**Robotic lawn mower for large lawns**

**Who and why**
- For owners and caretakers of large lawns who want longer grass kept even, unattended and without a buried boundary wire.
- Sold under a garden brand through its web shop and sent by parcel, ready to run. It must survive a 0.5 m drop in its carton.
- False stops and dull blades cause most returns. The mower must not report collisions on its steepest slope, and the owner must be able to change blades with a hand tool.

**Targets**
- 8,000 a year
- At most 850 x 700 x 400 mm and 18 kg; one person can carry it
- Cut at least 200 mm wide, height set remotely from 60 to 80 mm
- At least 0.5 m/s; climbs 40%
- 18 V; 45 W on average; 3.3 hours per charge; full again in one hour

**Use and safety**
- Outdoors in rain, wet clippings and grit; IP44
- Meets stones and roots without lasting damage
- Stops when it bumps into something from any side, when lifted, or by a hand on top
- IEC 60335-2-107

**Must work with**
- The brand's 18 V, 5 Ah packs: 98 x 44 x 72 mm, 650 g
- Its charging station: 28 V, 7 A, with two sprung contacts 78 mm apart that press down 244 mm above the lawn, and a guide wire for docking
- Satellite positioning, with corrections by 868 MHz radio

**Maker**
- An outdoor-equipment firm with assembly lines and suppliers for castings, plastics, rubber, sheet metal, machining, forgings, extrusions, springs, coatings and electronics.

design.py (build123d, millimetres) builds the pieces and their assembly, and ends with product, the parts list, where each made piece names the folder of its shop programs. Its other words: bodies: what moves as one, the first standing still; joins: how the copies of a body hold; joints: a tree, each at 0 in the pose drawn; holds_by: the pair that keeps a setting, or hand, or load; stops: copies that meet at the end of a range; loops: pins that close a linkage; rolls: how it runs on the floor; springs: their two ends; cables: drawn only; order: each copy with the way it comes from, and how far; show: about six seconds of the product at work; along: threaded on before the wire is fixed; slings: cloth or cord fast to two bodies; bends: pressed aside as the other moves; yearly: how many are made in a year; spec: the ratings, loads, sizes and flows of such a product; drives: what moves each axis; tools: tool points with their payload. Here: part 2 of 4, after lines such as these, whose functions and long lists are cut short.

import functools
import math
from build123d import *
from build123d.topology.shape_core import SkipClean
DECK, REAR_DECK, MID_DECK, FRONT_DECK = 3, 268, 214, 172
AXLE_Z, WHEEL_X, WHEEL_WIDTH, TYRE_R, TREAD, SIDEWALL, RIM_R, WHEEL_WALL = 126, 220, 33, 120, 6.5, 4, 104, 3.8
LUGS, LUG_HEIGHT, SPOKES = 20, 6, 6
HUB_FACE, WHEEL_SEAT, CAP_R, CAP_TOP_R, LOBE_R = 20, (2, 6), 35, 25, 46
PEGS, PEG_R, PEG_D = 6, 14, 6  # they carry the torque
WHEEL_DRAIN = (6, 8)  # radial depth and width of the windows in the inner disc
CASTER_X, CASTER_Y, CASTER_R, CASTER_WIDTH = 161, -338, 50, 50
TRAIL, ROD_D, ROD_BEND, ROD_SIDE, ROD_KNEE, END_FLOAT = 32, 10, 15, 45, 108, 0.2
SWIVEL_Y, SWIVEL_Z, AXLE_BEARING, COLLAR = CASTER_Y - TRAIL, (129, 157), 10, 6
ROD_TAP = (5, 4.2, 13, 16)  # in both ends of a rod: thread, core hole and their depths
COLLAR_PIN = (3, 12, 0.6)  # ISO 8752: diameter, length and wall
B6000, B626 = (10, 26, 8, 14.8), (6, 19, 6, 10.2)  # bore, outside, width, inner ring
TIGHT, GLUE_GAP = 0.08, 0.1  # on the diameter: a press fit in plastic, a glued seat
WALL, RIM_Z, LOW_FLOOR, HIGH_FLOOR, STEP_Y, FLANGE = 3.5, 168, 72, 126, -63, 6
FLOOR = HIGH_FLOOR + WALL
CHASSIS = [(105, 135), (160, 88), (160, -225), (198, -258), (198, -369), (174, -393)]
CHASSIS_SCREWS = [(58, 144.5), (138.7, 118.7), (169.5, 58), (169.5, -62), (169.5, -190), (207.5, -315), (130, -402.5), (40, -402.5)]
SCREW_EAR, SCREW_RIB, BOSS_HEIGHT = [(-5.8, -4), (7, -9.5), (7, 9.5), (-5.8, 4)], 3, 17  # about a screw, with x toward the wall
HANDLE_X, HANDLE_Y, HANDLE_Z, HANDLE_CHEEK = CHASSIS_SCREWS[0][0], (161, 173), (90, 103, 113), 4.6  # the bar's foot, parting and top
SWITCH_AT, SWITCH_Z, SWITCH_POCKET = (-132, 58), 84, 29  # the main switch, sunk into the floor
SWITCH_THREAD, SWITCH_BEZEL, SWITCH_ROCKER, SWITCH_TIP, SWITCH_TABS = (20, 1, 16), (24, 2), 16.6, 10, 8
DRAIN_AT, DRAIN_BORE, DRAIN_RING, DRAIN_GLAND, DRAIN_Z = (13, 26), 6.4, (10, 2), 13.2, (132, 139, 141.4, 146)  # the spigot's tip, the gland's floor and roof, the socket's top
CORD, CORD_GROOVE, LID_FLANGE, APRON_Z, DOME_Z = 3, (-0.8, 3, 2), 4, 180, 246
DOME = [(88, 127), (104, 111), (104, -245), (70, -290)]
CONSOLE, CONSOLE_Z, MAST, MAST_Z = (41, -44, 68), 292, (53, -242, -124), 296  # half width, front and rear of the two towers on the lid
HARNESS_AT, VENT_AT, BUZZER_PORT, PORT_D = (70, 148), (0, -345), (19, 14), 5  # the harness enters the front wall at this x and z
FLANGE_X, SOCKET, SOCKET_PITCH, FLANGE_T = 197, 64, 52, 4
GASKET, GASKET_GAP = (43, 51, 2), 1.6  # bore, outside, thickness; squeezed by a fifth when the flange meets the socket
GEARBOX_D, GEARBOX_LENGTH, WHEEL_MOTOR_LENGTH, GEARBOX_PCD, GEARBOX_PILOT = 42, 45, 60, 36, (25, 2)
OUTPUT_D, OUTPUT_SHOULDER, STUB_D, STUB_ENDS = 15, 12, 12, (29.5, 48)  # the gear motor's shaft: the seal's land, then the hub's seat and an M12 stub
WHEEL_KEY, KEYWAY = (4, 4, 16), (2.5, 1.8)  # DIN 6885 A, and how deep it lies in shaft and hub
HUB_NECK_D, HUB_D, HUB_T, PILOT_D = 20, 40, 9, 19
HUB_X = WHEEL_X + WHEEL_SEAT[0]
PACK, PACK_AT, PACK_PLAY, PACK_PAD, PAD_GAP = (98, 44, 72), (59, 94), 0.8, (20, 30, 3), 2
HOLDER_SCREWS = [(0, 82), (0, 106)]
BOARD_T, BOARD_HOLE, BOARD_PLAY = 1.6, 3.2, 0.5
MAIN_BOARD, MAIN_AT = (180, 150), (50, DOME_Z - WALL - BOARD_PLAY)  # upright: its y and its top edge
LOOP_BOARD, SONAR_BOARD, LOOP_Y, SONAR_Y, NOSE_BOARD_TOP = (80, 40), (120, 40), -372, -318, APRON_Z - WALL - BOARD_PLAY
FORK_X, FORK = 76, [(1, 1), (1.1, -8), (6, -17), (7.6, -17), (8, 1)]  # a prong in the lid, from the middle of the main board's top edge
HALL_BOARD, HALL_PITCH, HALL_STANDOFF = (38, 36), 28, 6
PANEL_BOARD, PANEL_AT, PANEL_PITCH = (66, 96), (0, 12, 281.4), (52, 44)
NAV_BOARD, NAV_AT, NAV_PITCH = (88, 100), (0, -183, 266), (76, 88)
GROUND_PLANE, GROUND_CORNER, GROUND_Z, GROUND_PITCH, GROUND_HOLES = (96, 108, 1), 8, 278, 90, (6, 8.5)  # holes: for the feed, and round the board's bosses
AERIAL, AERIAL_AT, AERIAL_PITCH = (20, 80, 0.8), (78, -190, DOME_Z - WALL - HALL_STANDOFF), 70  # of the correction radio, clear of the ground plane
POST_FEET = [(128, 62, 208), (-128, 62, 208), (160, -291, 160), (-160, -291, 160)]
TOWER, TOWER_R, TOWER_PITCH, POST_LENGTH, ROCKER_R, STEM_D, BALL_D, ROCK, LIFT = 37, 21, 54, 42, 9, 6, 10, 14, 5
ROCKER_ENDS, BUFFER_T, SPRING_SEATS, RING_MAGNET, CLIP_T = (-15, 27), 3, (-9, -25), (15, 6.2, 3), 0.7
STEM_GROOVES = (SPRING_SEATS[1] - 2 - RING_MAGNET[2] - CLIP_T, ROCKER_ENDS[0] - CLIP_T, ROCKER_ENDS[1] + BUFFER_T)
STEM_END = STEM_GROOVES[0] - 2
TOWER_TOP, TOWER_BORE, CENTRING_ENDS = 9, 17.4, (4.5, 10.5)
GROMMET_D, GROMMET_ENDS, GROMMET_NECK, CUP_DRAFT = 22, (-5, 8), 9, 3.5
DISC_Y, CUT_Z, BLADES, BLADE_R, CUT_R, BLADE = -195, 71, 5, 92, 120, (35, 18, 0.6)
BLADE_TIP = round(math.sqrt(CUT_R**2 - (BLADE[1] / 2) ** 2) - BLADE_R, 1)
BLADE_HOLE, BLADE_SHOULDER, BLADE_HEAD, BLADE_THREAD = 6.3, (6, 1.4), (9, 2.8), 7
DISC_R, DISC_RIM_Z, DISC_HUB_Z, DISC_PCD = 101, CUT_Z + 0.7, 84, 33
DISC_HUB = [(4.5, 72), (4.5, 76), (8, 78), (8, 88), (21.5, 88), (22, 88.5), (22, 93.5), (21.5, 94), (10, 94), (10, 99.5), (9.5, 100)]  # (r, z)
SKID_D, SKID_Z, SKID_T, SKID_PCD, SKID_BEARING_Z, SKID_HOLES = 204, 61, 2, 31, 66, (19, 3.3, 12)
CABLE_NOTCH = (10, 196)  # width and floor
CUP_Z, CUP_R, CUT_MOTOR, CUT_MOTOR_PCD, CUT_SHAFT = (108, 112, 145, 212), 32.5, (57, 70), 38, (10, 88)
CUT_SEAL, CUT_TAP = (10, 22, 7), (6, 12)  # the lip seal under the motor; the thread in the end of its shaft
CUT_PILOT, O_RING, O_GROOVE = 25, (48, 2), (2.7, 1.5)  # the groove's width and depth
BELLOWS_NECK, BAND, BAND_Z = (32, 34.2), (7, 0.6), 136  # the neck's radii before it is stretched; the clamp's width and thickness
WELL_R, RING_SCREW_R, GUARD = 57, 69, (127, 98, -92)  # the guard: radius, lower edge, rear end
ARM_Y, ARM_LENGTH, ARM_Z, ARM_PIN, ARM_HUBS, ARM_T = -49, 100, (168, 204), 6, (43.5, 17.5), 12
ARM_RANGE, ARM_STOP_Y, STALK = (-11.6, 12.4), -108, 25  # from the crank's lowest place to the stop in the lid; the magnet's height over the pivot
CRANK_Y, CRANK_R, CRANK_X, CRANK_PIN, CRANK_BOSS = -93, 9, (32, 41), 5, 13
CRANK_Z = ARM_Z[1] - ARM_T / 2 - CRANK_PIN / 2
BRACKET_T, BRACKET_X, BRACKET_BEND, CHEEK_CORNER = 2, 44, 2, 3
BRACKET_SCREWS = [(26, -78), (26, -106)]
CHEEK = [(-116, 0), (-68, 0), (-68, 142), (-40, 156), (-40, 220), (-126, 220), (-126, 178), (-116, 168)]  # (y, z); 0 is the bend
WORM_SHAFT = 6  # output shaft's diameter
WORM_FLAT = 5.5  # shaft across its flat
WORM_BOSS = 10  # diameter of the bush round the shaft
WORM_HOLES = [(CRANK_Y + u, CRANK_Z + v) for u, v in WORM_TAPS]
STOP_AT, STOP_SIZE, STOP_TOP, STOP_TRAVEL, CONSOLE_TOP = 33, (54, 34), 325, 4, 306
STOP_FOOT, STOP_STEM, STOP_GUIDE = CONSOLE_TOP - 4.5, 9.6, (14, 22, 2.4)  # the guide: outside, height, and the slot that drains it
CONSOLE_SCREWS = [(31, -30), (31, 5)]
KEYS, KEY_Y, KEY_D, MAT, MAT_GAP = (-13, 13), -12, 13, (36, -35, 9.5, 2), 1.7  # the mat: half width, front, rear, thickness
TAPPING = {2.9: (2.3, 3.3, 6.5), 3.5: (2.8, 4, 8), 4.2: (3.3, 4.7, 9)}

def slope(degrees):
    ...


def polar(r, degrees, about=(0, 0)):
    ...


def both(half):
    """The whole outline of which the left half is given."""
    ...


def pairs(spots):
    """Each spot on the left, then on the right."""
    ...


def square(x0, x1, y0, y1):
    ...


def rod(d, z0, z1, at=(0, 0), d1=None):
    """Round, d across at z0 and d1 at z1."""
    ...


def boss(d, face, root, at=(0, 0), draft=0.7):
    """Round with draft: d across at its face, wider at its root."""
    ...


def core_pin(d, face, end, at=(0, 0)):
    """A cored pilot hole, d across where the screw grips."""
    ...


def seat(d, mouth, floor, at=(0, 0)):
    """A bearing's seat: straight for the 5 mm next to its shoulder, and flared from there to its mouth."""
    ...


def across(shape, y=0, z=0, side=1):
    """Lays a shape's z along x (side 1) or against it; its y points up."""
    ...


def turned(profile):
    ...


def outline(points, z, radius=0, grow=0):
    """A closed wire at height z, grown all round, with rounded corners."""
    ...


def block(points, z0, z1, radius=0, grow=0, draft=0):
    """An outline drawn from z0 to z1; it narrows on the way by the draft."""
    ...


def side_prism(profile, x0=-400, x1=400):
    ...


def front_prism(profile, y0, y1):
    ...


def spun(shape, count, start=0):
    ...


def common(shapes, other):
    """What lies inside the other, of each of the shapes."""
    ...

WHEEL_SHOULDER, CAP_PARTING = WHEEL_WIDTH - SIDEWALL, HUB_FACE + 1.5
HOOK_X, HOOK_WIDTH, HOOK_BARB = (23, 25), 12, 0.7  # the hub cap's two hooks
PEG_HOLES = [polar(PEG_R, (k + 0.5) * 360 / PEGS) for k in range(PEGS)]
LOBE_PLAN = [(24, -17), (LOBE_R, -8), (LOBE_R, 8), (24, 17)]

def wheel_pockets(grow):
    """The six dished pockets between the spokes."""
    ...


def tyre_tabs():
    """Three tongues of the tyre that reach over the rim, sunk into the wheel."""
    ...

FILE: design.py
def make_wheel():
    band, (back_face, floor), top = TYRE_R - TREAD, WHEEL_SEAT, WHEEL_SHOULDER
    face = turned([(0, 1), (band, 1), (band - 0.4, top), (RIM_R, top), (RIM_R - 0.2, top + 2), (99, top + 2), (95, 27), (38, HUB_FACE), (0, HUB_FACE)])
    back = turned([(0, 0), (band - 3.3, 0), (band - 3.8, top - WHEEL_WALL), (99, top - WHEEL_WALL), (95, 27 - WHEEL_WALL), (38, HUB_FACE - WHEEL_WALL), (0, HUB_FACE - WHEEL_WALL)])
    with BuildPart() as wheel:
        add(face.cut(*wheel_pockets(0)))
        add(back.cut(*wheel_pockets(WHEEL_WALL)), mode=Mode.SUBTRACT)
        add(boss(40, back_face, HUB_FACE - 1, draft=1))
        add([boss(33.5, floor, HUB_FACE, draft=1), rod(PILOT_D + 0.2, back_face, floor)], mode=Mode.SUBTRACT)
        add([rod(PEG_D - 0.2, back_face, back_face - 3, p) for p in PEG_HOLES])
        add(tyre_tabs(), mode=Mode.SUBTRACT)
        add(spun(block(square(HOOK_X[0] - 1.2, HOOK_X[1] + 0.1, -HOOK_WIDTH / 2 - 0.3, HOOK_WIDTH / 2 + 0.3), HUB_FACE - WHEEL_WALL, HUB_FACE, draft=-1), 2), mode=Mode.SUBTRACT)
    return wheel.part


def make_tyre():
    band, top, middle = TYRE_R - TREAD, WHEEL_SHOULDER, WHEEL_WIDTH / 2
    lug = lambda z0, z1: block([(TYRE_R - 2, -3.4), (TYRE_R + LUG_HEIGHT, -1.6), (TYRE_R + LUG_HEIGHT, 1.6), (TYRE_R - 2, 3.4)], z0, z1, draft=1)
    with BuildPart() as tyre:
        add(turned([(band, 1), (band + 0.1, 0), (TYRE_R - 0.5, 0), (TYRE_R, middle), (TYRE_R - 0.3, WHEEL_WIDTH - 1.2), (TYRE_R - 1.5, WHEEL_WIDTH), (RIM_R + 0.3, WHEEL_WIDTH), (RIM_R - 0.2, top + 2), (RIM_R, top), (band - 0.4, top)]))
        add(tyre_tabs())
        add(spun(lug(middle, WHEEL_WIDTH - 2), LUGS) + spun(lug(middle, 2), LUGS, 180 / LUGS))
    return tyre.part


def make_wheel_disc():
    edge, (depth, width) = TYRE_R - TREAD - 0.2, WHEEL_DRAIN
    drain = square(edge - 3.1 - depth, edge - 3.1, -width / 2, width / 2)
    with BuildPart() as disc:  # closes the wheel's inner face
        add(turned([(27.1, -2), (edge - 0.04, -2), (edge, 1), (edge - 3.3, 1), (edge - 3.4, 3.5), (edge - 5.2, 3.5), (edge - 5.4, 1), (27, 1)]))
        # a window behind each spoke, flush with the inside of the rim, drains the hollow wheel
        add([window for z in (-2, 3.5) for window in spun(block(drain, 1, z, draft=-2), SPOKES, 180 / SPOKES)], mode=Mode.SUBTRACT)
    return disc.part


def make_hub_cap():
    base, top, catch, (inner, neck) = HUB_FACE + 0.1, WHEEL_WIDTH + 0.5, HUB_FACE - WHEEL_WALL - 0.1, HOOK_X
    lobe = lambda grow: Solid.make_loft([outline(LOBE_PLAN, CAP_PARTING, 2.5, grow), outline([(24, -12), (LOBE_R - 4, -6), (LOBE_R - 4, 6), (24, 12)], top - 3 + grow, 2.5, grow)], ruled=True)
    crest, tip = catch - HOOK_BARB, catch - 3.7  # the barb is ramped both ways, so that the cap can be prised off
    hook = front_prism([(0, tip), (neck - 0.5, tip), (neck + HOOK_BARB, crest - 0.6), (neck + HOOK_BARB, crest), (neck, catch), (neck, base), (30, base), (30, top), (0, top)], -HOOK_WIDTH, HOOK_WIDTH)
    stem = block(square(inner, neck + HOOK_BARB + 0.05, -HOOK_WIDTH / 2, HOOK_WIDTH / 2), tip, top - 1.5, draft=-0.6)
    with BuildPart() as cap:
        add(turned([(0, base), (CAP_R - 0.03, base), (CAP_R, CAP_PARTING), (CAP_R - 0.4, base + 4), (CAP_TOP_R + 1, top - 0.6), (CAP_TOP_R, top), (0, top)]))
        add(spun(lobe(0), 3, 30))
        add(turned([(0, base), (CAP_R - 2, base), (CAP_R - 2.4, base + 3.2), (CAP_TOP_R - 0.5, top - 2.2), (0, top - 2.2)]), mode=Mode.SUBTRACT)
        add(spun(lobe(-2).fuse(block(LOBE_PLAN, base, CAP_PARTING, 2.5, -2)), 3, 30), mode=Mode.SUBTRACT)
        add(spun(common([hook], stem)[0], 2))
    return cap.part


def make_caster_half():
    side, bore = CASTER_WIDTH / 2, (B6000[1] - TIGHT) / 2
    floor = AXLE_BEARING + B6000[2]
    with BuildPart() as half:
        with BuildSketch(Plane.XZ):
            with BuildLine():
                ThreePointArc((CASTER_R, 0), (CASTER_R - 1.7, 10), (CASTER_R - 6, side - 5))
                ThreePointArc((CASTER_R - 6, side - 5), (CASTER_R - 9.5, side - 1.3), (CASTER_R - 14, side))
                Polyline((CASTER_R - 14, side), (15.1, side), (15, floor), (bore + 0.3, floor), (bore, floor - 2), (bore, AXLE_BEARING), (11.2, AXLE_BEARING), (11, 0), (14.4, 0), (15.8, floor - 3), (18, floor - 3), (18.2, side - 3.5), (CASTER_R - 14, side - 3.5))
                ThreePointArc((CASTER_R - 14, side - 3.5), (CASTER_R - 11.4, side - 4.3), (CASTER_R - 9, side - 6.8))
                ThreePointArc((CASTER_R - 9, side - 6.8), (CASTER_R - 5.1, 9.2), (CASTER_R - 3.5, 0))
                Line((CASTER_R - 3.5, 0), (CASTER_R, 0))
            make_face()
        revolve(axis=Axis.Z)
        # a tongue round one half of the seam and a groove round the other locate two like halves for welding
        seam = CASTER_R - 1.75
        for start, span, width, rise, mode in ((10, 160, 0.6, -1, Mode.ADD), (188, 164, 0.7, 1.1, Mode.SUBTRACT)):
            with BuildSketch(Plane.XZ.rotated((0, 0, start))) as section:
                with BuildLine():
                    Polyline((seam - width, 0), (seam - width + 0.15, rise), (seam + width - 0.15, rise), (seam + width, 0), close=True)
                make_face()
            revolve(section.sketch, Axis.Z, span, mode=mode)
    return half.part


def make_caster_cap():
    side, floor = CASTER_WIDTH / 2, AXLE_BEARING + B6000[2]
    with BuildPart() as cap:
        add(turned([(0, side + 0.5), (13.8, side + 0.5), (14.4, side - 1), (15.4, side - 1.6), (15.3, floor), (13.2, floor), (13, side - 1.5), (0, side - 1.5)]))
    return cap.part


def rod_path(side):
    """The corners of a caster rod, from its top to the end of its axle."""
    return [(0, 0, SWIVEL_Z[1] + B6000[2] + END_FLOAT), (0, 0, ROD_KNEE), (-side * ROD_SIDE, 0, ROD_KNEE), (-side * ROD_SIDE, TRAIL, CASTER_R), (side * (AXLE_BEARING + B6000[2] + END_FLOAT), TRAIL, CASTER_R)]


def rod_pins(side):
    """The middle and the axis of each collar's pin; it lies where bending strains the rod least."""
    return [((0, 0, SWIVEL_Z[0] - COLLAR / 2), (1, 0, 0)), ((-side * (AXLE_BEARING + B6000[2] + COLLAR / 2), TRAIL, CASTER_R), (0, 1, 0))]


def caster_rod(side):
    points = [Vector(p) for p in rod_path(side)]
    ways = [(b - a).normalized() for a, b in zip(points, points[1:])]
    d, core, tapped, drilled = ROD_TAP
    hole = turned([(0, 0), (d / 2, 0), (d / 2, tapped), (core / 2, tapped), (core / 2, drilled - 0.3 * core), (0, drilled)])
    with BuildPart() as bent:
        with BuildLine() as path:
            start = points[0]
            for corner, before, after in zip(points[1:], ways, ways[1:]):
                Line(start, corner - before * ROD_BEND)
                start = corner + after * ROD_BEND
                TangentArc(corner - before * ROD_BEND, start, tangent=before)
            Line(start, points[-1])
        with BuildSketch(Plane.XY.offset(points[0].Z)):
            Circle(ROD_D / 2)
        sweep(path=path.wire())
        chamfer([e for e in bent.edges().filter_by(GeomType.CIRCLE) if min((e.arc_center - p).length for p in (points[0], points[-1])) < 0.01], 0.5)
        add([hole.moved(Location(Plane(end, z_dir=way))) for end, way in ((points[0], ways[0]), (points[-1], -ways[-1]))], mode=Mode.SUBTRACT)
        add([rod(COLLAR_PIN[0], -ROD_D, ROD_D).moved(Location(Plane(at, z_dir=way))) for at, way in rod_pins(side)], mode=Mode.SUBTRACT)
    return bent.part


def make_left_caster_rod():
    return caster_rod(1)


def make_right_caster_rod():
    return caster_rod(-1)


COLLAR_D, COLLAR_BORE, COLLAR_EDGE = 14, ROD_D + 0.05, 0.3


def make_rod_collar():
    with BuildPart() as collar:  # slid on the rod and pinned, a shoulder for the bearing's inner ring
        Cylinder(COLLAR_D / 2, COLLAR, align=(Align.CENTER, Align.CENTER, Align.MIN))
        Hole(COLLAR_BORE / 2)
        chamfer(collar.edges().filter_by(GeomType.CIRCLE), COLLAR_EDGE)
        add(across(rod(COLLAR_PIN[0], -COLLAR_D, COLLAR_D), 0, COLLAR / 2), mode=Mode.SUBTRACT)
    return collar.part


# ================================================================ chassis
CHASSIS_PLAN = both(CHASSIS)
FLANGE_SCREWS = [(u * SOCKET_PITCH / 2, v * SOCKET_PITCH / 2) for u in (1, -1) for v in (1, -1)]
RING_SCREWS = [polar(RING_SCREW_R, 22.5 + 45 * k, (0, DISC_Y)) for k in range(8)]
SOCKET_PLAN = square(-SOCKET / 2, SOCKET / 2, -SOCKET / 2, SOCKET / 2)
PACK_TOP = LOW_FLOOR + WALL + PACK[2]
HOLDER_Z = PACK_TOP + PAD_GAP
UPRIGHT_BOARDS = [(MAIN_BOARD, *MAIN_AT, LOW_FLOOR + WALL), (LOOP_BOARD, LOOP_Y, NOSE_BOARD_TOP, FLOOR), (SONAR_BOARD, SONAR_Y, NOSE_BOARD_TOP, FLOOR)]
PANEL_SCREWS = pairs([(PANEL_PITCH[0] / 2, PANEL_AT[1] + v) for v in (-PANEL_PITCH[1] / 2 - 8, PANEL_PITCH[1])])
NAV_SCREWS = pairs([(NAV_PITCH[0] / 2, NAV_AT[1] + side * NAV_PITCH[1] / 2) for side in (1, -1)])
GROUND_SCREWS = [(0, NAV_AT[1] + side * GROUND_PITCH / 2) for side in (1, -1)]
HALL_SEATS = [*[(x, y, z - WALL - HALL_STANDOFF) for x, y, z in POST_FEET], (0, ARM_Y, DOME_Z - WALL - HALL_STANDOFF)]
HALL_SCREWS = [(x + side * HALL_PITCH / 2, y, z) for x, y, z in HALL_SEATS for side in (1, -1)]
TOWER_SCREWS = [(x, y + side * TOWER_PITCH / 2, z) for x, y, z in POST_FEET for side in (1, -1)]
AERIAL_SCREWS = [(AERIAL_AT[0], AERIAL_AT[1] + side * AERIAL_PITCH / 2, AERIAL_AT[2]) for side in (1, -1)]
DRAINS = pairs([(POST_FEET[2][0] + DRAIN_AT[0], POST_FEET[2][1] + DRAIN_AT[1])])
HARNESS_THREAD, VENT_THREAD = (18, 0.75, 10), (12, 1.5, 10)  # diameter, pitch, length
TUB_DRAFT = 1.5
HARNESS_Y = CHASSIS[-1][1] + slope(TUB_DRAFT) * (RIM_Z - HARNESS_AT[1])


def tub(depth):
    whole_tub = block(CHASSIS_PLAN, RIM_Z, LOW_FLOOR + depth, 16, -depth, TUB_DRAFT)
    return whole_tub.cut(side_prism([(STEP_Y + 1.5 + depth, 60), (STEP_Y + depth, HIGH_FLOOR + depth), (-450, HIGH_FLOOR + depth), (-450, 60)]))


def motor_socket():
    """The ribbed socket of a wheel drive; its z is the mower's x."""
    pilot, _, boss_d = TAPPING[4.2]
    root = CHASSIS[1][0] - 2.4
    frame = block(SOCKET_PLAN, FLANGE_X, root, 6, draft=-0.7).cut(block(SOCKET_PLAN, FLANGE_X, root, 3, -2.5, 0.7))
    ribs = spun(block(square(GEARBOX_D / 2 + 3, SOCKET / 2 - 1, -1, 1), FLANGE_X - 3, root, draft=-0.6), 4)
    bosses = [boss(boss_d - 0.6, FLANGE_X, root, p, 0.6) for p in FLANGE_SCREWS]
    socket = frame.fuse(boss(GASKET[1], FLANGE_X - GASKET_GAP, root), *ribs, *bosses)
    return socket.cut(*[core_pin(pilot + 0.1, FLANGE_X, CHASSIS[1][0], p) for p in FLANGE_SCREWS])


def board_guides(size, y, foot, floor, height, half_pitch=None):
    """Two slotted posts that an upright board slides into; at its ends, unless their place is given."""
    ends = (size[0] / 2, -size[0] / 2)
    posts = [block(square(x - 2.5, x + 2.5, y - 3.2, y + 3.2), foot + height, floor, draft=-0.7) for x in ((half_pitch, -half_pitch) if half_pitch else ends)]
    slot = block(square(ends[0] + BOARD_PLAY, ends[1] - BOARD_PLAY, y - BOARD_T / 2, y + BOARD_T / 2), foot, foot + height, grow=0.15, draft=-0.6)
    return [post.cut(slot) for post in posts]


def toward_wall(spot):
    """The place of a chassis screw, with x toward the nearest wall."""
    near = outline(CHASSIS_PLAN, 0).closest_points(Vertex(*spot, 0))[0]
    return Location(spot, math.degrees(math.atan2(near.Y - spot[1], near.X - spot[0])))


def screw_ears(z):
    """They tie each screw into the flange, from the rim to z."""
    return [block(SCREW_EAR, RIM_Z, z, 3, draft=1.5).moved(toward_wall(p)) for p in pairs(CHASSIS_SCREWS)]


def grip_room():
    """Over the handle's bar; the cheeks slope back from it to the rim."""
    (front, rear), half = HANDLE_Y, HANDLE_X + 10
    return Solid.make_loft([outline(square(-half, half, front - 1, rear + 7), HANDLE_Z[1]), outline(square(-half - 4, half + 4, front - 9, rear + 11), RIM_Z + 4)], ruled=True)


def handle():
    """A bar across the tail on two cheeks: the mower is carried by its chassis, not by the floating shell."""
    (front, rear), (foot, parting, top) = HANDLE_Y, HANDLE_Z
    plan = square(-HANDLE_X - 5, HANDLE_X + 5, front, rear)
    cheeks = [block(square(x - HANDLE_CHEEK / 2, x + HANDLE_CHEEK / 2, CHASSIS[0][1] - 4, front + 3), RIM_Z, foot, draft=0.55).cut(grip_room()) for x in (HANDLE_X, -HANDLE_X)]
    upper, lower = block(plan, parting, top, draft=1), block(plan, parting, foot, draft=1)
    upper = upper.fillet(4, upper.edges().filter_by(Axis.X).group_by(Axis.Z)[-1])
    lower = lower.fillet(2, lower.edges().filter_by(Axis.X).group_by(Axis.Z)[0].sort_by(Axis.Y)[-1:])
    return upper.fuse(lower, *cheeks).cut(block(plan, foot, top - WALL, 1.5, -WALL, 1))


def harness_port(reach=5):
    return rod(HARNESS_THREAD[0] + 0.5, -WALL - 1, reach, d1=HARNESS_THREAD[0] + 0.5 + slope(1.2) * (reach + WALL + 1)).moved(Location(Plane((HARNESS_AT[0], HARNESS_Y, HARNESS_AT[1]), z_dir=(0, -1, 0))))


@functools.cache
def make_lower_chassis():
    pilot, _, boss_d = TAPPING[4.2]
    swivels, low = pairs([(CASTER_X, SWIVEL_Y)]), LOW_FLOOR + WALL
    with BuildPart() as chassis:
        add(tub(0))
        add(block(CHASSIS_PLAN, RIM_Z, RIM_Z - 5, 16, FLANGE, 1.5))
        add([boss(boss_d, RIM_Z - BOSS_HEIGHT, RIM_Z, p) for p in pairs(CHASSIS_SCREWS)])
        add(screw_ears(RIM_Z - 5))
        add([block(square(0, 12, -SCREW_RIB / 2, SCREW_RIB / 2), RIM_Z, RIM_Z - BOSS_HEIGHT, draft=0.7).moved(toward_wall(p)) for p in pairs(CHASSIS_SCREWS[1:])])
        add(handle())
        add([across(motor_socket(), 0, AXLE_Z, side) for side in (1, -1)])
        add(tub(WALL), mode=Mode.SUBTRACT)
        add([across(boss(GEARBOX_D + 2, CHASSIS[1][0] - 10, FLANGE_X), 0, AXLE_Z, side) for side in (1, -1)], mode=Mode.SUBTRACT)
        inner, outer, depth = CORD_GROOVE
        add(block(CHASSIS_PLAN, RIM_Z, RIM_Z - depth, 16, outer).cut(block(CHASSIS_PLAN, RIM_Z, RIM_Z - depth, 16, inner)), mode=Mode.SUBTRACT)
        add([rod(pilot, RIM_Z, RIM_Z - 14, p) for p in pairs(CHASSIS_SCREWS)], mode=Mode.SUBTRACT)
        add(harness_port(), mode=Mode.SUBTRACT)
        add(boss(SWITCH_POCKET + 2 * WALL, SWITCH_Z + WALL, low - 1, SWITCH_AT, 2))
        add([boss(SWITCH_POCKET, SWITCH_Z, LOW_FLOOR, SWITCH_AT, 2), boss(SWITCH_THREAD[0] + 0.3, SWITCH_Z + WALL, SWITCH_Z, SWITCH_AT)], mode=Mode.SUBTRACT)
        # two sockets take the lid's drains through the floor, and locate the lid by them
        _, gland, _, mouth = DRAIN_Z
        add([boss(DRAIN_GLAND + 5.4, mouth, FLOOR - 1, p) for p in DRAINS])
        add([hole for p in DRAINS for hole in (rod(DRAIN_GLAND, gland, mouth - 2, p), rod(DRAIN_GLAND, mouth - 2, mouth, p, DRAIN_GLAND + 2), boss(DRAIN_RING[0] + 0.3, HIGH_FLOOR, gland, p))], mode=Mode.SUBTRACT)
        # caster swivels: a bearing seat from each side
        top = SWIVEL_Z[1] + B6000[2]
        add([boss(B6000[1] + 5, top, FLOOR - 1, p) for p in swivels])
        add([block(square(x - 1.2, x + 1.2, y + 14, y + 36), FLOOR - 1, top - 8, draft=0.6) for x, y in swivels])
        add([bore for p in swivels for bore in (seat(B6000[1], HIGH_FLOOR, SWIVEL_Z[0] + B6000[2], p), seat(B6000[1], top, SWIVEL_Z[1], p), boss(B6000[1] - 3.5, SWIVEL_Z[0] + B6000[2], SWIVEL_Z[1], p))], mode=Mode.SUBTRACT)
        # the well of the cutting unit, and blind bosses for its clamp ring and its bracket
        add(rod(2 * WELL_R, HIGH_FLOOR, FLOOR, (0, DISC_Y), 2 * WELL_R + 0.2), mode=Mode.SUBTRACT)
        add([boss(boss_d, FLOOR - 14, FLOOR - 1, p) for p in RING_SCREWS + pairs(BRACKET_SCREWS)])
        add([rod(pilot, FLOOR, FLOOR - 11.8, p) for p in RING_SCREWS + pairs(BRACKET_SCREWS)], mode=Mode.SUBTRACT)
        # a guard round the front of the disc, and floor ribs
        radius, hem, end = GUARD
        guard = turned([(radius, HIGH_FLOOR + 1), (radius + 3.4, HIGH_FLOOR + 1), (radius + 2.9, hem), (radius + 0.5, hem)]).moved(Pos(0, DISC_Y))
        add(guard.cut(side_prism([(end, HIGH_FLOOR + 1), (end - 25, hem - 1), (0, hem - 1), (0, HIGH_FLOOR + 1)])))
        add([block(square(-half, half, y - 1.1, y + 1.1), FLOOR - 1, FLOOR + 6, draft=0.7) for y, half in ((-280, 126), (-300, 126), (-350, 126))])
        add([block(square(x - 1.1, x + 1.1, -350, -70), FLOOR - 1, FLOOR + 10, draft=0.7) for x in (-126, -88, 88, 126)])
        add([block(square(-150, 150, y - 1.1, y + 1.1), low - 1, low + 12, draft=0.7) for y in (-32, 32)])
        wall = CHASSIS[1][0]  # gussets carry the wheels' loads from the sockets into the floor
        gusset = common([block(square(0, wall, -1.6, 1.6), low - 1, RIM_Z, draft=0.55)], front_prism([(wall - 4, low - 1), (wall - 34, low - 1), (wall - 8, RIM_Z - 8), (wall - 2, RIM_Z - 8)], -5, 5))[0]
        add([one.moved(Pos(0, y)) for one in spun(gusset, 2) for y in (-32, 32)])
        # battery bays, with two cored posts for the holder
        for x, y in pairs([PACK_AT]):
            bay = square(x - PACK[0] / 2, x + PACK[0] / 2, y - PACK[1] / 2, y + PACK[1] / 2)
            add(block(bay, low, low + 12, 3, PACK_PLAY + 2.6, 0.7).cut(block(bay, low, low + 12, 3, PACK_PLAY, -0.7)))
        add([rod(14.6, low - 1, HOLDER_Z, p, boss_d) for p in HOLDER_SCREWS])
        add([hole for p in HOLDER_SCREWS for hole in (rod(8.6, LOW_FLOOR, HOLDER_Z - 17, p, 4.6), rod(pilot, HOLDER_Z, HOLDER_Z - 14, p))], mode=Mode.SUBTRACT)
        add([post for size, y, top, floor in UPRIGHT_BOARDS for post in board_guides(size, y, top - size[1], floor - 1, size[1] / 5 + 6)])
        add(board_guides(MAIN_BOARD, MAIN_AT[0], MAIN_AT[1] - MAIN_BOARD[1], low - 1, 8, 22))
    return chassis.part


def tower_plan(size):
    half, front, rear = size
    return square(-half, half, front, rear)


def lid(depth):
    """The outside of the upper chassis, or with depth its inside."""
    parts = [block(CHASSIS_PLAN, RIM_Z, APRON_Z - depth, 16, -depth, 1.5), block(both(DOME), APRON_Z - WALL - 1, DOME_Z - depth, 14, -depth, 2)]
    parts += [block(tower_plan(size), DOME_Z - WALL - 1, top - depth, 9, 2 - depth, 2) for size, top in ((CONSOLE, CONSOLE_Z), (MAST, MAST_Z))]
    parts += [block([(side * u, v) for u, v in ((90, 22), (154, 22), (154, 82), (132, 101), (90, 101))], APRON_Z - WALL - 1, z - depth, 6, -depth, 1.5) for side, z in ((1, POST_FEET[0][2]), (-1, POST_FEET[1][2]))]
    return parts[0].fuse(*parts[1:])


def well_plan(foot):
    x, y, _ = foot
    return square(x - TOWER_R - 2, x + TOWER_R + 2, y - TOWER_PITCH / 2 - 8, y + TOWER_PITCH / 2 + 8)


def drain(foot, at):
    """A spigot under a well, and the gutter and bore that lead into it from under the tower."""
    (tip, _, shoulder, _), floor = DRAIN_Z, foot[2]
    spigot = boss(DRAIN_GLAND - 0.3, shoulder, floor - 1, at, 0.55).fuse(boss(DRAIN_RING[0] - 0.15, tip + 1, shoulder, at, 0.55), rod(DRAIN_RING[0] - 1.35, tip, tip + 1, at, DRAIN_RING[0] - 0.15))
    way = Vector(at) - Vector(foot[:2])
    gutter = block(square(-2.5, way.length, -2.5, 2.5), floor - 1, floor, 2, draft=-5).moved(Location(foot[:2], math.degrees(math.atan2(way.Y, way.X))))
    return spigot, [gutter, boss(DRAIN_BORE, tip, floor, at, 0.55)]


def arm_stop():
    """A rib that the upper arm meets when the ground pushes the cutting unit right up."""
    angle, half = ARM_RANGE[1], 1.2
    z = ARM_Z[1] + ARM_T / 2 / math.cos(math.radians(angle)) + (ARM_Y - ARM_STOP_Y + half) * slope(angle)
    return block(square(-ARM_RAIL, ARM_RAIL, ARM_STOP_Y - half, ARM_STOP_Y + half), z, DOME_Z - 1, draft=-0.6)

@functools.cache
def make_upper_chassis():
    pilot, clear, boss_d = TAPPING[4.2]
    small, small_clear, small_boss = TAPPING[2.9]
    with BuildPart() as chassis:
        add(lid(0))
        add(block(CHASSIS_PLAN, RIM_Z, RIM_Z + LID_FLANGE, 16, FLANGE, 1.5))
        add(screw_ears(RIM_Z + LID_FLANGE))
        add(lid(WALL), mode=Mode.SUBTRACT)
        add([rod(clear, RIM_Z, RIM_Z + LID_FLANGE, p) for p in pairs(CHASSIS_SCREWS)], mode=Mode.SUBTRACT)
        # seats of the four posts; the front pair stands in drained wells, whose coamings turn away what runs over the lid
        for foot, at in zip(POST_FEET[2:], DRAINS):
            spigot, passage = drain(foot, at)
            add([block(well_plan(foot), foot[2] - WALL, APRON_Z - WALL / 2, 12, WALL, -2), block(well_plan(foot), APRON_Z - 1, APRON_Z + 3, 12, WALL, 2), spigot])
            add([block(well_plan(foot), foot[2], APRON_Z + 3, 12, 0, -2), *passage], mode=Mode.SUBTRACT)
        add([boss(boss_d - 1, z - 13, z - 1, (x, y)) for x, y, z in TOWER_SCREWS])
        add([rod(pilot, z, z - 11, (x, y)) for x, y, z in TOWER_SCREWS], mode=Mode.SUBTRACT)
        # bosses for the boards that hang in the lid
        hangers = [(*p, p[2] + HALL_STANDOFF) for p in HALL_SCREWS + AERIAL_SCREWS] + [(*p, PANEL_AT[2] + BOARD_T, CONSOLE_Z - WALL) for p in PANEL_SCREWS] + [(*p, NAV_AT[2] + BOARD_T, MAST_Z - WALL) for p in NAV_SCREWS]
        hangers += [(*p, GROUND_Z + GROUND_PLANE[2], MAST_Z - WALL) for p in GROUND_SCREWS]
        add([boss(small_boss, z, roof + 1, (x, y)) for x, y, z, roof in hangers])
        add([core_pin(small, z, max(z + 8.4, roof), (x, y)) for x, y, z, roof in hangers], mode=Mode.SUBTRACT)
        y, top = MAIN_AT  # two funnels find the main board's edge, however it leans
        prongs = [side_prism([(y + side * u, top + v) for u, v in FORK]) for side in (1, -1)]
        add([prong for x in (FORK_X, -FORK_X) for prong in common(prongs, block(square(x - 1.4, x + 1.4, y - 10, y + 10), top + 1, top - 20, draft=0.6))])
        add(arm_stop())
        add([rod(small_clear, CONSOLE_Z - WALL, CONSOLE_Z, p) for p in pairs(CONSOLE_SCREWS)] + [rod(7, CONSOLE_Z - WALL, CONSOLE_Z, (x, KEY_Y)) for x in KEYS], mode=Mode.SUBTRACT)
        add([rod(VENT_THREAD[0] + 0.4, APRON_Z - WALL, APRON_Z, VENT_AT), rod(PORT_D, CONSOLE_Z - WALL, CONSOLE_Z, BUZZER_PORT)], mode=Mode.SUBTRACT)
        add(block(square(-12, 12, STOP_AT - 12, STOP_AT + 12), CONSOLE_Z, CONSOLE_Z + 2, 11.5).cut(rod(18.6, CONSOLE_Z, CONSOLE_Z + 2, (0, STOP_AT))))  # seats the stop spring
        outside, height, slot = STOP_GUIDE  # a split sleeve guides the button's stem, so that a press on its edge takes the magnet right down
        sleeve = boss(outside, CONSOLE_Z, CONSOLE_Z + height, (0, STOP_AT), -0.6).cut(boss(STOP_STEM + 0.3, CONSOLE_Z, CONSOLE_Z + height, (0, STOP_AT)))
        add(sleeve.cut(block(square(-slot / 2, slot / 2, STOP_AT - outside, STOP_AT + outside), CONSOLE_Z, CONSOLE_Z + height, draft=-0.6)).solids())
        rests = [STOP_AT + side * (STOP_SIZE[1] / 2 - 0.5) for side in (1, -1)]  # two ribs take the blow of a hand on the stop button
        add([block(square(-12, 12, y - 1.3, y + 1.3), CONSOLE_Z, STOP_FOOT - STOP_TRAVEL, draft=1) for y in rests])
    return chassis.part


def make_sealing_cord():
    inner, outer, depth = CORD_GROOVE
    middle = (inner + outer) / 2
    with BuildPart() as cord:  # foam, drawn free: the lid squeezes it by a third
        add(block(CHASSIS_PLAN, RIM_Z - depth, RIM_Z - depth + CORD, 16, middle + CORD / 2))
        add(block(CHASSIS_PLAN, RIM_Z - depth, RIM_Z + 2, 16, middle - CORD / 2), mode=Mode.SUBTRACT)
    return cord.part


def make_battery_holder():
    x, y = PACK_AT
    plan = square(-x - PACK[0] / 2, x + PACK[0] / 2, -PACK[1] / 2, PACK[1] / 2)
    with BuildPart() as holder:
        add(block(plan, -10, 3, 3, PACK_PLAY + 2.5, 1))
        add(block(plan, -10, 0, 3, PACK_PLAY + 0.2, 1), mode=Mode.SUBTRACT)
        add([block(square(-104, 104, v - 1, v + 1), 2, 9, draft=1) for v in (-19.5, 19.5)])
        add([block(square(side * 40, side * 78, -12, 12), 3, -1, 5, draft=1) for side in (1, -1)], mode=Mode.SUBTRACT)  # the packs' leads
        add([rod(TAPPING[4.2][1], 0, 3, (u, v - y)) for u, v in HOLDER_SCREWS], mode=Mode.SUBTRACT)
    return holder.part


# ================================================================ wheel drives; z runs outward
GEARBOX_SCREWS = [polar(GEARBOX_PCD / 2, 90 * k) for k in range(4)]
SEAL, SEAL_Z = (OUTPUT_D, 26, 7), 4
HUB_NECK = HUB_X - FLANGE_X - OUTPUT_SHOULDER  # the hub's length behind the wheel's seat
KEY_Z = (OUTPUT_SHOULDER + STUB_ENDS[0]) / 2


def make_motor_flange():
    top = SEAL_Z + SEAL[2]
    with BuildPart() as flange:
        add(block(SOCKET_PLAN, 0, FLANGE_T + 6, 6, draft=1))
        add(block(SOCKET_PLAN, FLANGE_T, FLANGE_T + 6, 6, -2.2, -1).cut(*[boss(12.4, FLANGE_T + 6, FLANGE_T, p, 1) for p in FLANGE_SCREWS]), mode=Mode.SUBTRACT)
        add(boss(SEAL[1] + 3.6, top, FLANGE_T - 1))
        add(spun(block(square(14, 33, -1.1, 1.1), FLANGE_T - 1, FLANGE_T + 5, draft=1), 4, 45))
        pilot, height = GEARBOX_PILOT  # it centres the shaft in the seal
        add([rod(pilot + 0.1, 0, height + 0.3), rod(pilot + 1.1, 0, 0.5, d1=pilot + 0.1), rod(SEAL[1] - 5, 0, top), seat(SEAL[1], top, SEAL_Z)], mode=Mode.SUBTRACT)
        add([rod(3.4, 0, FLANGE_T, p) for p in GEARBOX_SCREWS], mode=Mode.SUBTRACT)
        add([hole for p in FLANGE_SCREWS for hole in (rod(TAPPING[4.2][1], 0, FLANGE_T, p), boss(8.6, FLANGE_T, FLANGE_T + 6, p, 1))], mode=Mode.SUBTRACT)
    return flange.part


def make_flange_gasket():
    return make_ring(*GASKET)


HUB_PILOT = WHEEL_SEAT[1] - WHEEL_SEAT[0] - 0.15  # the washer comes down on it, so the nut stays tight when the plastic creeps
HUB_MOUTH = 0.4


def make_wheel_hub():
    """z = 0 is the face that the wheel bears on. A key drives it, and the wheel's nut draws it against the shaft's shoulder."""
    bore, neck, rim, pilot = STUB_D / 2, HUB_NECK_D / 2, HUB_D / 2, PILOT_D / 2
    with BuildPart() as hub:
        add(turned([(bore, HUB_MOUTH - HUB_NECK), (bore + HUB_MOUTH, -HUB_NECK), (neck - 0.5, -HUB_NECK), (neck, 0.5 - HUB_NECK), (neck, -HUB_T), (rim - 0.5, -HUB_T), (rim, 0.5 - HUB_T), (rim, -0.5), (rim - 0.5, 0),
                    (pilot, 0), (pilot, HUB_PILOT - 0.5), (pilot - 0.5, HUB_PILOT), (bore, HUB_PILOT)]))
        add([rod(PEG_D, -HUB_T, 0, p) for p in PEG_HOLES], mode=Mode.SUBTRACT)
        add(block(square(0, bore + KEYWAY[1], -WHEEL_KEY[0] / 2, WHEEL_KEY[0] / 2), -HUB_NECK, HUB_PILOT), mode=Mode.SUBTRACT)
    return hub.part


def make_wheel_gearbox():
    with BuildPart() as gearbox:
        add(turned([(0, 0), (GEARBOX_D / 2, 0), (GEARBOX_D / 2, -34), (GEARBOX_D / 2 - 1, -34), (GEARBOX_D / 2 - 1, -GEARBOX_LENGTH), (0, -GEARBOX_LENGTH)]))
        add(rod(GEARBOX_PILOT[0], 0, GEARBOX_PILOT[1]))
        add([rod(OUTPUT_D + 0.1, GEARBOX_PILOT[1], -12), rod(30.2, -12, -18.2), *[rod(3, 0, -7, p) for p in GEARBOX_SCREWS]], mode=Mode.SUBTRACT)
    return gearbox.part


def make_wheel_motor():
    r, end = GEARBOX_D / 2, -GEARBOX_LENGTH - WHEEL_MOTOR_LENGTH
    with BuildPart() as motor:
        add(turned([(0, -GEARBOX_LENGTH), (r, -GEARBOX_LENGTH), (r, end + 12), (r - 1, end + 12), (r - 1, end + 1), (r - 2, end), (0, end)]))
    return motor.part


def make_gearbox_output():
    """It runs in the gearbox's own two ball bearings, which carry the wheel."""
    land, fit, stub, (start, end), (width, _, length) = OUTPUT_D / 2, STUB_D / 2 - 0.015, STUB_D / 2, STUB_ENDS, WHEEL_KEY
    with BuildPart() as output:
        add(turned([(0, -18.1), (15, -18.1), (15, -12.1), (land, -12.1), (land, OUTPUT_SHOULDER - 1), (land - 0.3, OUTPUT_SHOULDER), (fit, OUTPUT_SHOULDER), (fit, start), (stub, start), (stub, end - 1.2), (stub - 1.2, end), (0, end)]))
        with BuildSketch(Plane.YZ.offset(stub - KEYWAY[0])):
            with Locations((0, KEY_Z)):
                SlotOverall(length, width, rotation=90)
        extrude(amount=stub, mode=Mode.SUBTRACT)
    return output.part


# ================================================================ cutting unit; z is the height above the lawn
BLADE_SPOTS = [polar(BLADE_R, 90 + 360 / BLADES * k) for k in range(BLADES)]
DISC_SCREWS = [polar(DISC_PCD / 2, 90 + 120 * k) for k in range(3)]
SKID_SCREWS = [polar(SKID_PCD / 2, 90 + 120 * k) for k in range(3)]
SKID_PEGS = [polar(SKID_PCD / 2, 30 + 120 * k) for k in range(3)]
SKID_ACCESS = [polar(BLADE_R, 90 + 120 * k) for k in range(3)]
MOTOR_SCREWS = [polar(CUT_MOTOR_PCD / 2, 45 + 90 * k) for k in range(4)]
EAR_Y = ARM_Y - ARM_LENGTH - DISC_Y
INSERT = (5.6, 8)  # the hole for a heat-set insert M4 that is 6.3 over its knurl, and its length
DISC_HUB_BORE, DISC_HUB_HOLE, DISC_SET_Z, SHAFT_FLAT = CUT_SHAFT[0], CUT_TAP[0] + 0.1, 97, 4.4
CUT_SEAL_Z = CUP_Z[0] - CUT_SEAL[2]


def cable_notch():
    width, floor = CABLE_NOTCH
    return block(square(-CUP_R - 8, 4 - CUP_R, -width / 2, width / 2), floor, CUP_Z[3], draft=-2)


def make_motor_housing():
    low, floor, step, top = CUP_Z
    r, ears = CUP_R, (ARM_HUBS[1] + 0.4, ARM_HUBS[1] + 4.4)
    with BuildPart() as housing:
        add(turned([(0, low), (r - 1, low), (r, low + 1), (r + 0.4, step), (r + 2.6, step), (r + 3.6, top), (0, top)]))
        add([block(square(side * ears[0], side * ears[1], 20, EAR_Y + 8), top, ARM_Z[0] - 8, grow=0.3, draft=0.6) for side in (1, -1)])
        add(turned([(0, floor), (r - 3.4, floor), (r - 3, step + 3), (r - 0.6, step + 3), (r + 0.4, top), (0, top)]), mode=Mode.SUBTRACT)
        add(boss(CUT_SEAL[1] + 6, CUT_SEAL_Z, low + 1))
        add([rod(CUT_PILOT + 0.1, floor - 2.2, floor), rod(CUT_SEAL[1] - 4, low, floor), seat(CUT_SEAL[1], CUT_SEAL_Z, low), *[rod(4.5, low, floor, p) for p in MOTOR_SCREWS]], mode=Mode.SUBTRACT)
        (width, depth), bore = O_GROOVE, O_RING[0] / 2  # the O-ring runs round shaft and screws
        add(turned([(bore - 0.1, floor), (bore, floor - depth), (bore + width, floor - depth), (bore + width + 0.1, floor)]), mode=Mode.SUBTRACT)
        add([across(rod(ARM_PIN + 0.15, -30, 30), EAR_Y, z) for z in ARM_Z], mode=Mode.SUBTRACT)
        add(cable_notch(), mode=Mode.SUBTRACT)
    return housing.part


def make_cutting_motor():
    floor, (d, length) = CUP_Z[1], CUT_MOTOR
    with BuildPart() as motor:
        add(turned([(0, floor - 2), (CUT_PILOT / 2, floor - 2), (CUT_PILOT / 2, floor), (d / 2, floor), (d / 2, floor + length - 2), (d / 2 - 2, floor + length), (0, floor + length)]))
        add([rod(CUT_SHAFT[0] + 0.1, floor - 2, floor + 12), rod(30.6, floor + 12, floor + 48.4), *[rod(4, floor, floor + 8, p) for p in MOTOR_SCREWS]], mode=Mode.SUBTRACT)
    return motor.part


def make_cutting_rotor():
    floor = CUP_Z[1]
    with BuildPart() as rotor:
        add([rod(CUT_SHAFT[0] - 0.02, CUT_SHAFT[1], floor + 13), rod(30, floor + 12.2, floor + 48.2)])
        add(block(square(SHAFT_FLAT, 6, -4, 4), DISC_SET_Z - 1.7, DISC_SET_Z + 1.7), mode=Mode.SUBTRACT)  # for the set screw
        add(rod(CUT_TAP[0], CUT_SHAFT[1], CUT_SHAFT[1] + CUT_TAP[1]), mode=Mode.SUBTRACT)
    return rotor.part


def make_disc_hub():
    with BuildPart() as hub:
        add(turned([(0, DISC_HUB[0][1]), *DISC_HUB, (0, DISC_HUB[-1][1])]))
        add([rod(DISC_HUB_BORE, CUT_SHAFT[1], DISC_HUB[-1][1]), rod(DISC_HUB_HOLE, DISC_HUB[0][1], CUT_SHAFT[1])], mode=Mode.SUBTRACT)  # the centre screw clamps it to the end of the motor's shaft
        add(rod(DISC_HUB_BORE, DISC_HUB[-1][1] - HUB_MOUTH, DISC_HUB[-1][1], d1=DISC_HUB_BORE + 2 * HUB_MOUTH), mode=Mode.SUBTRACT)
        add([rod(4, DISC_HUB_Z, DISC_HUB[-1][1], p) for p in DISC_SCREWS], mode=Mode.SUBTRACT)  # M4
        add(across(rod(3, 0, 12), 0, DISC_SET_Z), mode=Mode.SUBTRACT)  # M3, for the set screw
    return hub.part


def make_blade_disc():
    low, high, flat = DISC_RIM_Z, DISC_HUB_Z, BLADE_R - BLADE_TIP - 3.5
    with BuildPart() as disc:
        add(turned([(8.1, high), (30, high), (flat, low), (DISC_R, low), (DISC_R - 0.2, low + 8), (DISC_R - 2.6, low + 8), (DISC_R - 2.9, low + 3.5), (flat + 0.8, low + 3.5), (30.8, high + 3.7), (28, high + 4), (8.1, high + 4)]))
        add([boss(13, low + INSERT[1] + 3, low + 1, p) for p in BLADE_SPOTS])
        add(spun(side_prism([(30, high + 3), (flat, low + 2), (BLADE_R - 4, low + 2), (BLADE_R - 4, low + 7), (flat, low + 7)], -1.2, 1.2), BLADES))
        add([rod(INSERT[0], low, low + INSERT[1] + 1, p) for p in BLADE_SPOTS], mode=Mode.SUBTRACT)
        add([hole for p in DISC_SCREWS for hole in (rod(4.4, high, high + 4, p), rod(9, high, high + 2.3, p, 4.4))], mode=Mode.SUBTRACT)
    return disc.part


BLADE_EDGE, BLADE_BEVEL, BLADE_CORNER = 0.05, 15, 0.6
BLADE_PLAN = [(BLADE_TIP - BLADE[0], -5), (BLADE_TIP - BLADE[0] + 4, -BLADE[1] / 2), (BLADE_TIP, -BLADE[1] / 2), (BLADE_TIP, BLADE[1] / 2), (BLADE_TIP - BLADE[0] + 4, BLADE[1] / 2), (BLADE_TIP - BLADE[0], 5)]


def make_blade():
    half, t = BLADE[1] / 2, BLADE[2]
    with BuildPart() as blade:
        add(block(BLADE_PLAN, 0, t, BLADE_CORNER))
        Hole(BLADE_HOLE / 2)
        add([side_prism([(side * half, BLADE_EDGE), (side * (half - 4), BLADE_EDGE + 4 * slope(BLADE_BEVEL)), (side * half, 2)], -20, 40) for side in (1, -1)], mode=Mode.SUBTRACT)  # both edges cut
    return blade.part


BLADE_KEY = (3, 1.6)


def make_blade_screw():
    """z = 0 is the shoulder's face; the M4 thread points down."""
    (shoulder, rise), (head, height) = BLADE_SHOULDER, BLADE_HEAD
    with BuildPart() as screw:
        add(turned([(0, -BLADE_THREAD), (1.6, -BLADE_THREAD), (2, 0.5 - BLADE_THREAD), (2, -0.7), (1.775, -0.7), (1.775, 0), (shoulder / 2, 0), (shoulder / 2, rise), (head / 2, rise), (head / 2, rise + 1.6), (head / 2 - 1.2, rise + height), (0, rise + height)]))
        with BuildSketch(Plane.XY.offset(rise + height)):
            RegularPolygon(BLADE_KEY[0] / 2, 6, major_radius=False)
        extrude(amount=-BLADE_KEY[1], mode=Mode.SUBTRACT)
    return screw.part


def make_skid_carrier():
    low, top = SKID_Z + SKID_T, SKID_BEARING_Z + B626[2]
    with BuildPart() as carrier:
        add([boss(42, low + 2.5, low), boss(B626[1] + 5, top + 2.5, low + 1)])
        add([boss(TAPPING[2.9][2] + 0.5, low + 12, low + 1, p) for p in SKID_SCREWS] + [rod(3, low - SKID_T + 0.1, low, p) for p in SKID_PEGS])
        add([seat(B626[1], low, top), rod(B626[1] - 3.5, low, top + 3), *[core_pin(TAPPING[2.9][0], low, low + 10.2, p) for p in SKID_SCREWS]], mode=Mode.SUBTRACT)
    return carrier.part


def make_skid_plate():
    centre, screw, access = SKID_HOLES
    with BuildPart() as plate:
        with BuildSketch():
            Circle(SKID_D / 2)
            Circle(centre / 2, mode=Mode.SUBTRACT)
            with Locations(*SKID_SCREWS, *SKID_PEGS):
                Circle(screw / 2, mode=Mode.SUBTRACT)
            with Locations(*SKID_ACCESS):
                Circle(access / 2, mode=Mode.SUBTRACT)
        extrude(amount=SKID_T)
    return plate.part


def make_skid_cap():
    with BuildPart() as cap:
        top = SKID_BEARING_Z - 0.1  # a spigot keeps the bearing in the carrier
        add(turned([(0, SKID_Z - 2), (7.4, SKID_Z - 2), (7.6, top), (9.1, top), (9.25, SKID_Z), (23, SKID_Z), (22.5, SKID_Z - 2.5), (20, SKID_Z - 4.4), (0, SKID_Z - 4.4)]))
        add([hole for p in SKID_SCREWS for hole in (rod(TAPPING[2.9][1], SKID_Z - 2, SKID_Z, p), boss(6.2, SKID_Z - 2, SKID_Z - 5, p))], mode=Mode.SUBTRACT)
    return cap.part


def make_bellows():
    """EPDM of 50 Shore A with thin folds, so that the cutting unit sinks by its own weight."""
    step, (neck, collar) = CUP_Z[2], BELLOWS_NECK
    upper = [(neck, step), (collar, step), (collar, 120.6), (collar + 0.6, 119), (37.4, 118.4), (43, 134), (45.2, 134), (50, 118.4), (52, 118.4), (55, FLOOR + 2), (WELL_R + 6, FLOOR + 2)]
    lower = [(WELL_R + 6, FLOOR), (55.6, FLOOR), (52.8, 117.4), (49.2, 117.4), (44.4, 133), (43.8, 133), (38.2, 117.4), (neck + 1, 117.4), (neck, 119)]
    with BuildPart() as bellows:
        add(turned(upper + lower))
    return bellows.part


def make_clamp_ring():
    with BuildPart() as ring:
        add(turned([(WELL_R, FLOOR + 1.6), (WELL_R + 6.6, FLOOR + 1.6), (WELL_R + 6.6, FLOOR), (RING_SCREW_R + 1, FLOOR), (RING_SCREW_R + 0.9, FLOOR + 4),
                    (WELL_R + 6.3, FLOOR + 4), (WELL_R + 6.2, FLOOR + 10), (WELL_R + 3.6, FLOOR + 10), (WELL_R + 3.5, FLOOR + 4), (WELL_R + 0.1, FLOOR + 4)]))
        add([boss(10, FLOOR + 4, FLOOR, (x, y - DISC_Y)) for x, y in RING_SCREWS])
        add([rod(TAPPING[4.2][1], FLOOR, FLOOR + 4, (x, y - DISC_Y)) for x, y in RING_SCREWS], mode=Mode.SUBTRACT)
    return ring.part


ARM_RAIL = 30
HEIGHT_MAGNET = (6, 3)


def make_lift_arm():
    """It pivots on the x axis and reaches toward -y. The upper one only rests on the crank's pin, so the unit can ride up over a bump."""
    plan = both([(ARM_RAIL, -2), (ARM_RAIL, -70), (ARM_HUBS[1] - 0.5, -86), (ARM_HUBS[1] - 0.5, 2 - ARM_LENGTH)])
    (d, height), half = HEIGHT_MAGNET, ARM_T / 2
    with BuildPart() as arm:
        add([block(plan, 0, side * half, draft=1).cut(block(plan, side * 1.5, side * half, grow=-4, draft=-1)) for side in (1, -1)])
        add([across(rod(13, -reach, reach), y) for reach, y in zip(ARM_HUBS, (0, -ARM_LENGTH))])
        add(boss(d + 3.4, STALK, 0))  # swings the magnet close under its sensor
        add([rod(d + GLUE_GAP, STALK - height, STALK), boss(d - 1.8, half + 1, STALK)], mode=Mode.SUBTRACT)
        add([across(rod(ARM_PIN + 0.2, -50, 50), y) for y in (0, -ARM_LENGTH)], mode=Mode.SUBTRACT)
    return arm.part


CRANK_SET_Z = 6


def crank_casting():
    """z = 0 is its inner face, and its pin stands toward -z. It turns all round, so its motor never stalls."""
    thick, bore, flat = CRANK_X[1] - CRANK_X[0], WORM_SHAFT + 0.06, WORM_FLAT - WORM_SHAFT / 2 + 0.03
    with BuildPart() as casting:
        add([boss(CRANK_BOSS, thick, 0, draft=1), block(square(-CRANK_R - 4.5, 0, -4.5, 4.5), 0, 3, 4, draft=2), boss(CRANK_PIN, 0, -7, (-CRANK_R, 0), -0.6)])
        add(boss(bore, 0, thick, draft=0.6).cut(block(square(flat, 5, -5, 5), 0, thick, draft=0.6)), mode=Mode.SUBTRACT)
    return casting.part


def make_height_crank():
    with BuildPart() as crank:
        add(crank_casting())
        add(across(rod(3, 0, CRANK_BOSS), 0, CRANK_SET_Z), mode=Mode.SUBTRACT)  # M3, for the set screw
    return crank.part


CHEEK_FOOT = FLOOR + BRACKET_T + BRACKET_BEND


def cheek_holes():
    return [*[(ARM_Y, z, ARM_PIN + 0.15) for z in ARM_Z], (CRANK_Y, CRANK_Z, WORM_BOSS + 1), *[(*p, 3.4) for p in WORM_HOLES]]


def make_lift_bracket():
    t, r, (front, _), (rear, _) = BRACKET_T, BRACKET_BEND, *CHEEK[:2]
    with BuildPart() as bracket:
        with BuildSketch(Plane.XZ.offset(-rear)) as channel:
            with Locations((0, FLOOR + 20)):
                RectangleRounded(2 * (BRACKET_X + t), 40, r + t)
                RectangleRounded(2 * BRACKET_X, 40 - 2 * t, r, mode=Mode.SUBTRACT)
            with Locations((0, CHEEK_FOOT + 20)):
                Rectangle(200, 40, mode=Mode.SUBTRACT)
        extrude(amount=rear - front)
        cheek = side_prism([(y, z or CHEEK_FOOT) for y, z in CHEEK], BRACKET_X, BRACKET_X + t)
        cheek = cheek.fillet(CHEEK_CORNER, [e for e in cheek.edges().filter_by(Axis.X) if e.center().Z > CHEEK_FOOT + 1])
        add([cheek, cheek.mirror(Plane.YZ)])
        add([across(rod(d, -60, 60), y, z) for y, z, d in cheek_holes()], mode=Mode.SUBTRACT)
        add([rod(TAPPING[4.2][1], FLOOR, FLOOR + t, p) for p in pairs(BRACKET_SCREWS)], mode=Mode.SUBTRACT)
    return bracket.part


# ================================================================ posts; z = 0 is the centre that a post rocks about
def make_post_tower():
    foot, r = -TOWER, TOWER_R
    ears = [(0, side * TOWER_PITCH / 2) for side in (1, -1)]
    with BuildPart() as tower:
        add(turned([(0, foot), (r, foot), (r - 0.8, TOWER_TOP), (TOWER_BORE, TOWER_TOP), (TOWER_BORE - 0.25, -5.5), (12.2, -5.5), (12, 0), (0, 0)]))
        add(block(square(-6, 6, -TOWER_PITCH / 2 - 6, TOWER_PITCH / 2 + 6), foot, foot + 3, 5.5, draft=1))
        add(turned([(0, foot), (r - 2.4, foot), (r - 3, SPRING_SEATS[0]), (9.1, SPRING_SEATS[0]), (9, SPRING_SEATS[0] - 1.5), (7.2, SPRING_SEATS[0] - 1.5), (6.2, -6), (0, -6)]), mode=Mode.SUBTRACT)
        Sphere(ROCKER_R + 0.1, mode=Mode.SUBTRACT)
        add([rod(TAPPING[4.2][1], foot, foot + 3, p) for p in ears], mode=Mode.SUBTRACT)
    return tower.part


def make_post_rocker():
    low, top = ROCKER_ENDS
    with BuildPart() as rocker:
        Sphere(ROCKER_R, arc_size2=0, align=(Align.CENTER, Align.CENTER, Align.MAX))
        add([turned([(5, 0), (10, 0), (10, -0.5)]), turned([(5, -2.8), (10, -2.4), (10, -4.4), (5, -4)])], mode=Mode.SUBTRACT)  # cores the ball, and holds its grease
        add([boss(STEM_D + 2.4, low, -4, draft=0.5), boss(STEM_D + 4.4, top, -4)])
        add(rod(STEM_D + 6.4, CENTRING_ENDS[1], CENTRING_ENDS[1] + 2, d1=STEM_D + 4))  # a bead keeps the centring ring down
        add(rod(STEM_D + 0.25, low, top), mode=Mode.SUBTRACT)
    return rocker.part


def make_centring_ring():
    """Rubber between rocker and tower: it holds the shell centred on a slope, gives way to a bump, and keeps grass out of the ball seat."""
    (low, top), bore, plug = CENTRING_ENDS, STEM_D / 2 + 2.25, TOWER_BORE + 0.4
    with BuildPart() as ring:
        add(turned([(bore + 0.5, low), (plug - 0.8, low), (plug, low + 1), (plug, TOWER_TOP), (TOWER_R - 1, TOWER_TOP), (TOWER_R - 1.5, top), (bore, top), (bore, low + 0.5)]))
    return ring.part


CLIP_GROOVE = 5
CLIPS = {6: (CLIP_GROOVE, 11, CLIP_T), 3: (2.3, 6, 0.6)}  # DIN 6799, by the shaft: groove, outside, thickness


def make_post_stem():
    with BuildPart() as stem:
        add(rod(STEM_D, STEM_END, POST_LENGTH))
        with Locations((0, 0, POST_LENGTH)):
            Sphere(BALL_D / 2)
        add([rod(STEM_D + 1, z, z + CLIP_T + 0.05).cut(rod(CLIP_GROOVE, z, z + 1)) for z in STEM_GROOVES], mode=Mode.SUBTRACT)
    return stem.part


def make_spring_cup():
    lip, stop, bore = SPRING_SEATS[1], ROCKER_ENDS[0] - LIFT, STEM_D / 2 - 0.03  # pressed on the stem
    with BuildPart() as cup:
        add(turned([(bore, lip - 2), (11, lip - 2), (11, lip), (9, lip), (8.9, lip + 1.5), (5.2, lip + 1.5), (5.1, stop), (bore, stop)]))
    return cup.part


POST_SPRING, STOP_SPRING = (21.2, 1.4), (18, 1.1)  # outside, wire
STOP_ROOF = STOP_TOP - 2.5


def make_post_spring():
    return make_ring(POST_SPRING[0] - 2 * POST_SPRING[1], POST_SPRING[0], SPRING_SEATS[0] - SPRING_SEATS[1])


def make_stop_spring():
    return make_ring(STOP_SPRING[0] - 2 * STOP_SPRING[1], STOP_SPRING[0], STOP_ROOF - CONSOLE_Z)


def make_post_grommet():
    low, top = GROMMET_ENDS
    neck, head = GROMMET_NECK / 2, top + DECK
    with BuildPart() as grommet:
        add(boss(GROMMET_D, top, low, draft=CUP_DRAFT))
        add(turned([(0, top), (neck, top), (neck, head), (neck + 1.8, head), (neck + 1.8, head + 0.8), (neck - 0.5, head + 3), (0, head + 3)]))  # buttons through the roof of the shell's cup
        Sphere(BALL_D / 2 + 0.05, mode=Mode.SUBTRACT)
        add(rod(BALL_D - 1.8, -2.8, low, d1=BALL_D + 1.5), mode=Mode.SUBTRACT)
        add(turned([(7.3, top), (9, top), (8.8, low + 3.4), (7.5, low + 3.4)]), mode=Mode.SUBTRACT)  # lets the socket spread
    return grommet.part


# ================================================================ controls; z is the height above the lawn
STOP_PLAN = square(-STOP_SIZE[0] / 2, STOP_SIZE[0] / 2, STOP_AT - STOP_SIZE[1] / 2, STOP_AT + STOP_SIZE[1] / 2)
STOP_MAGNET = (6, 3)
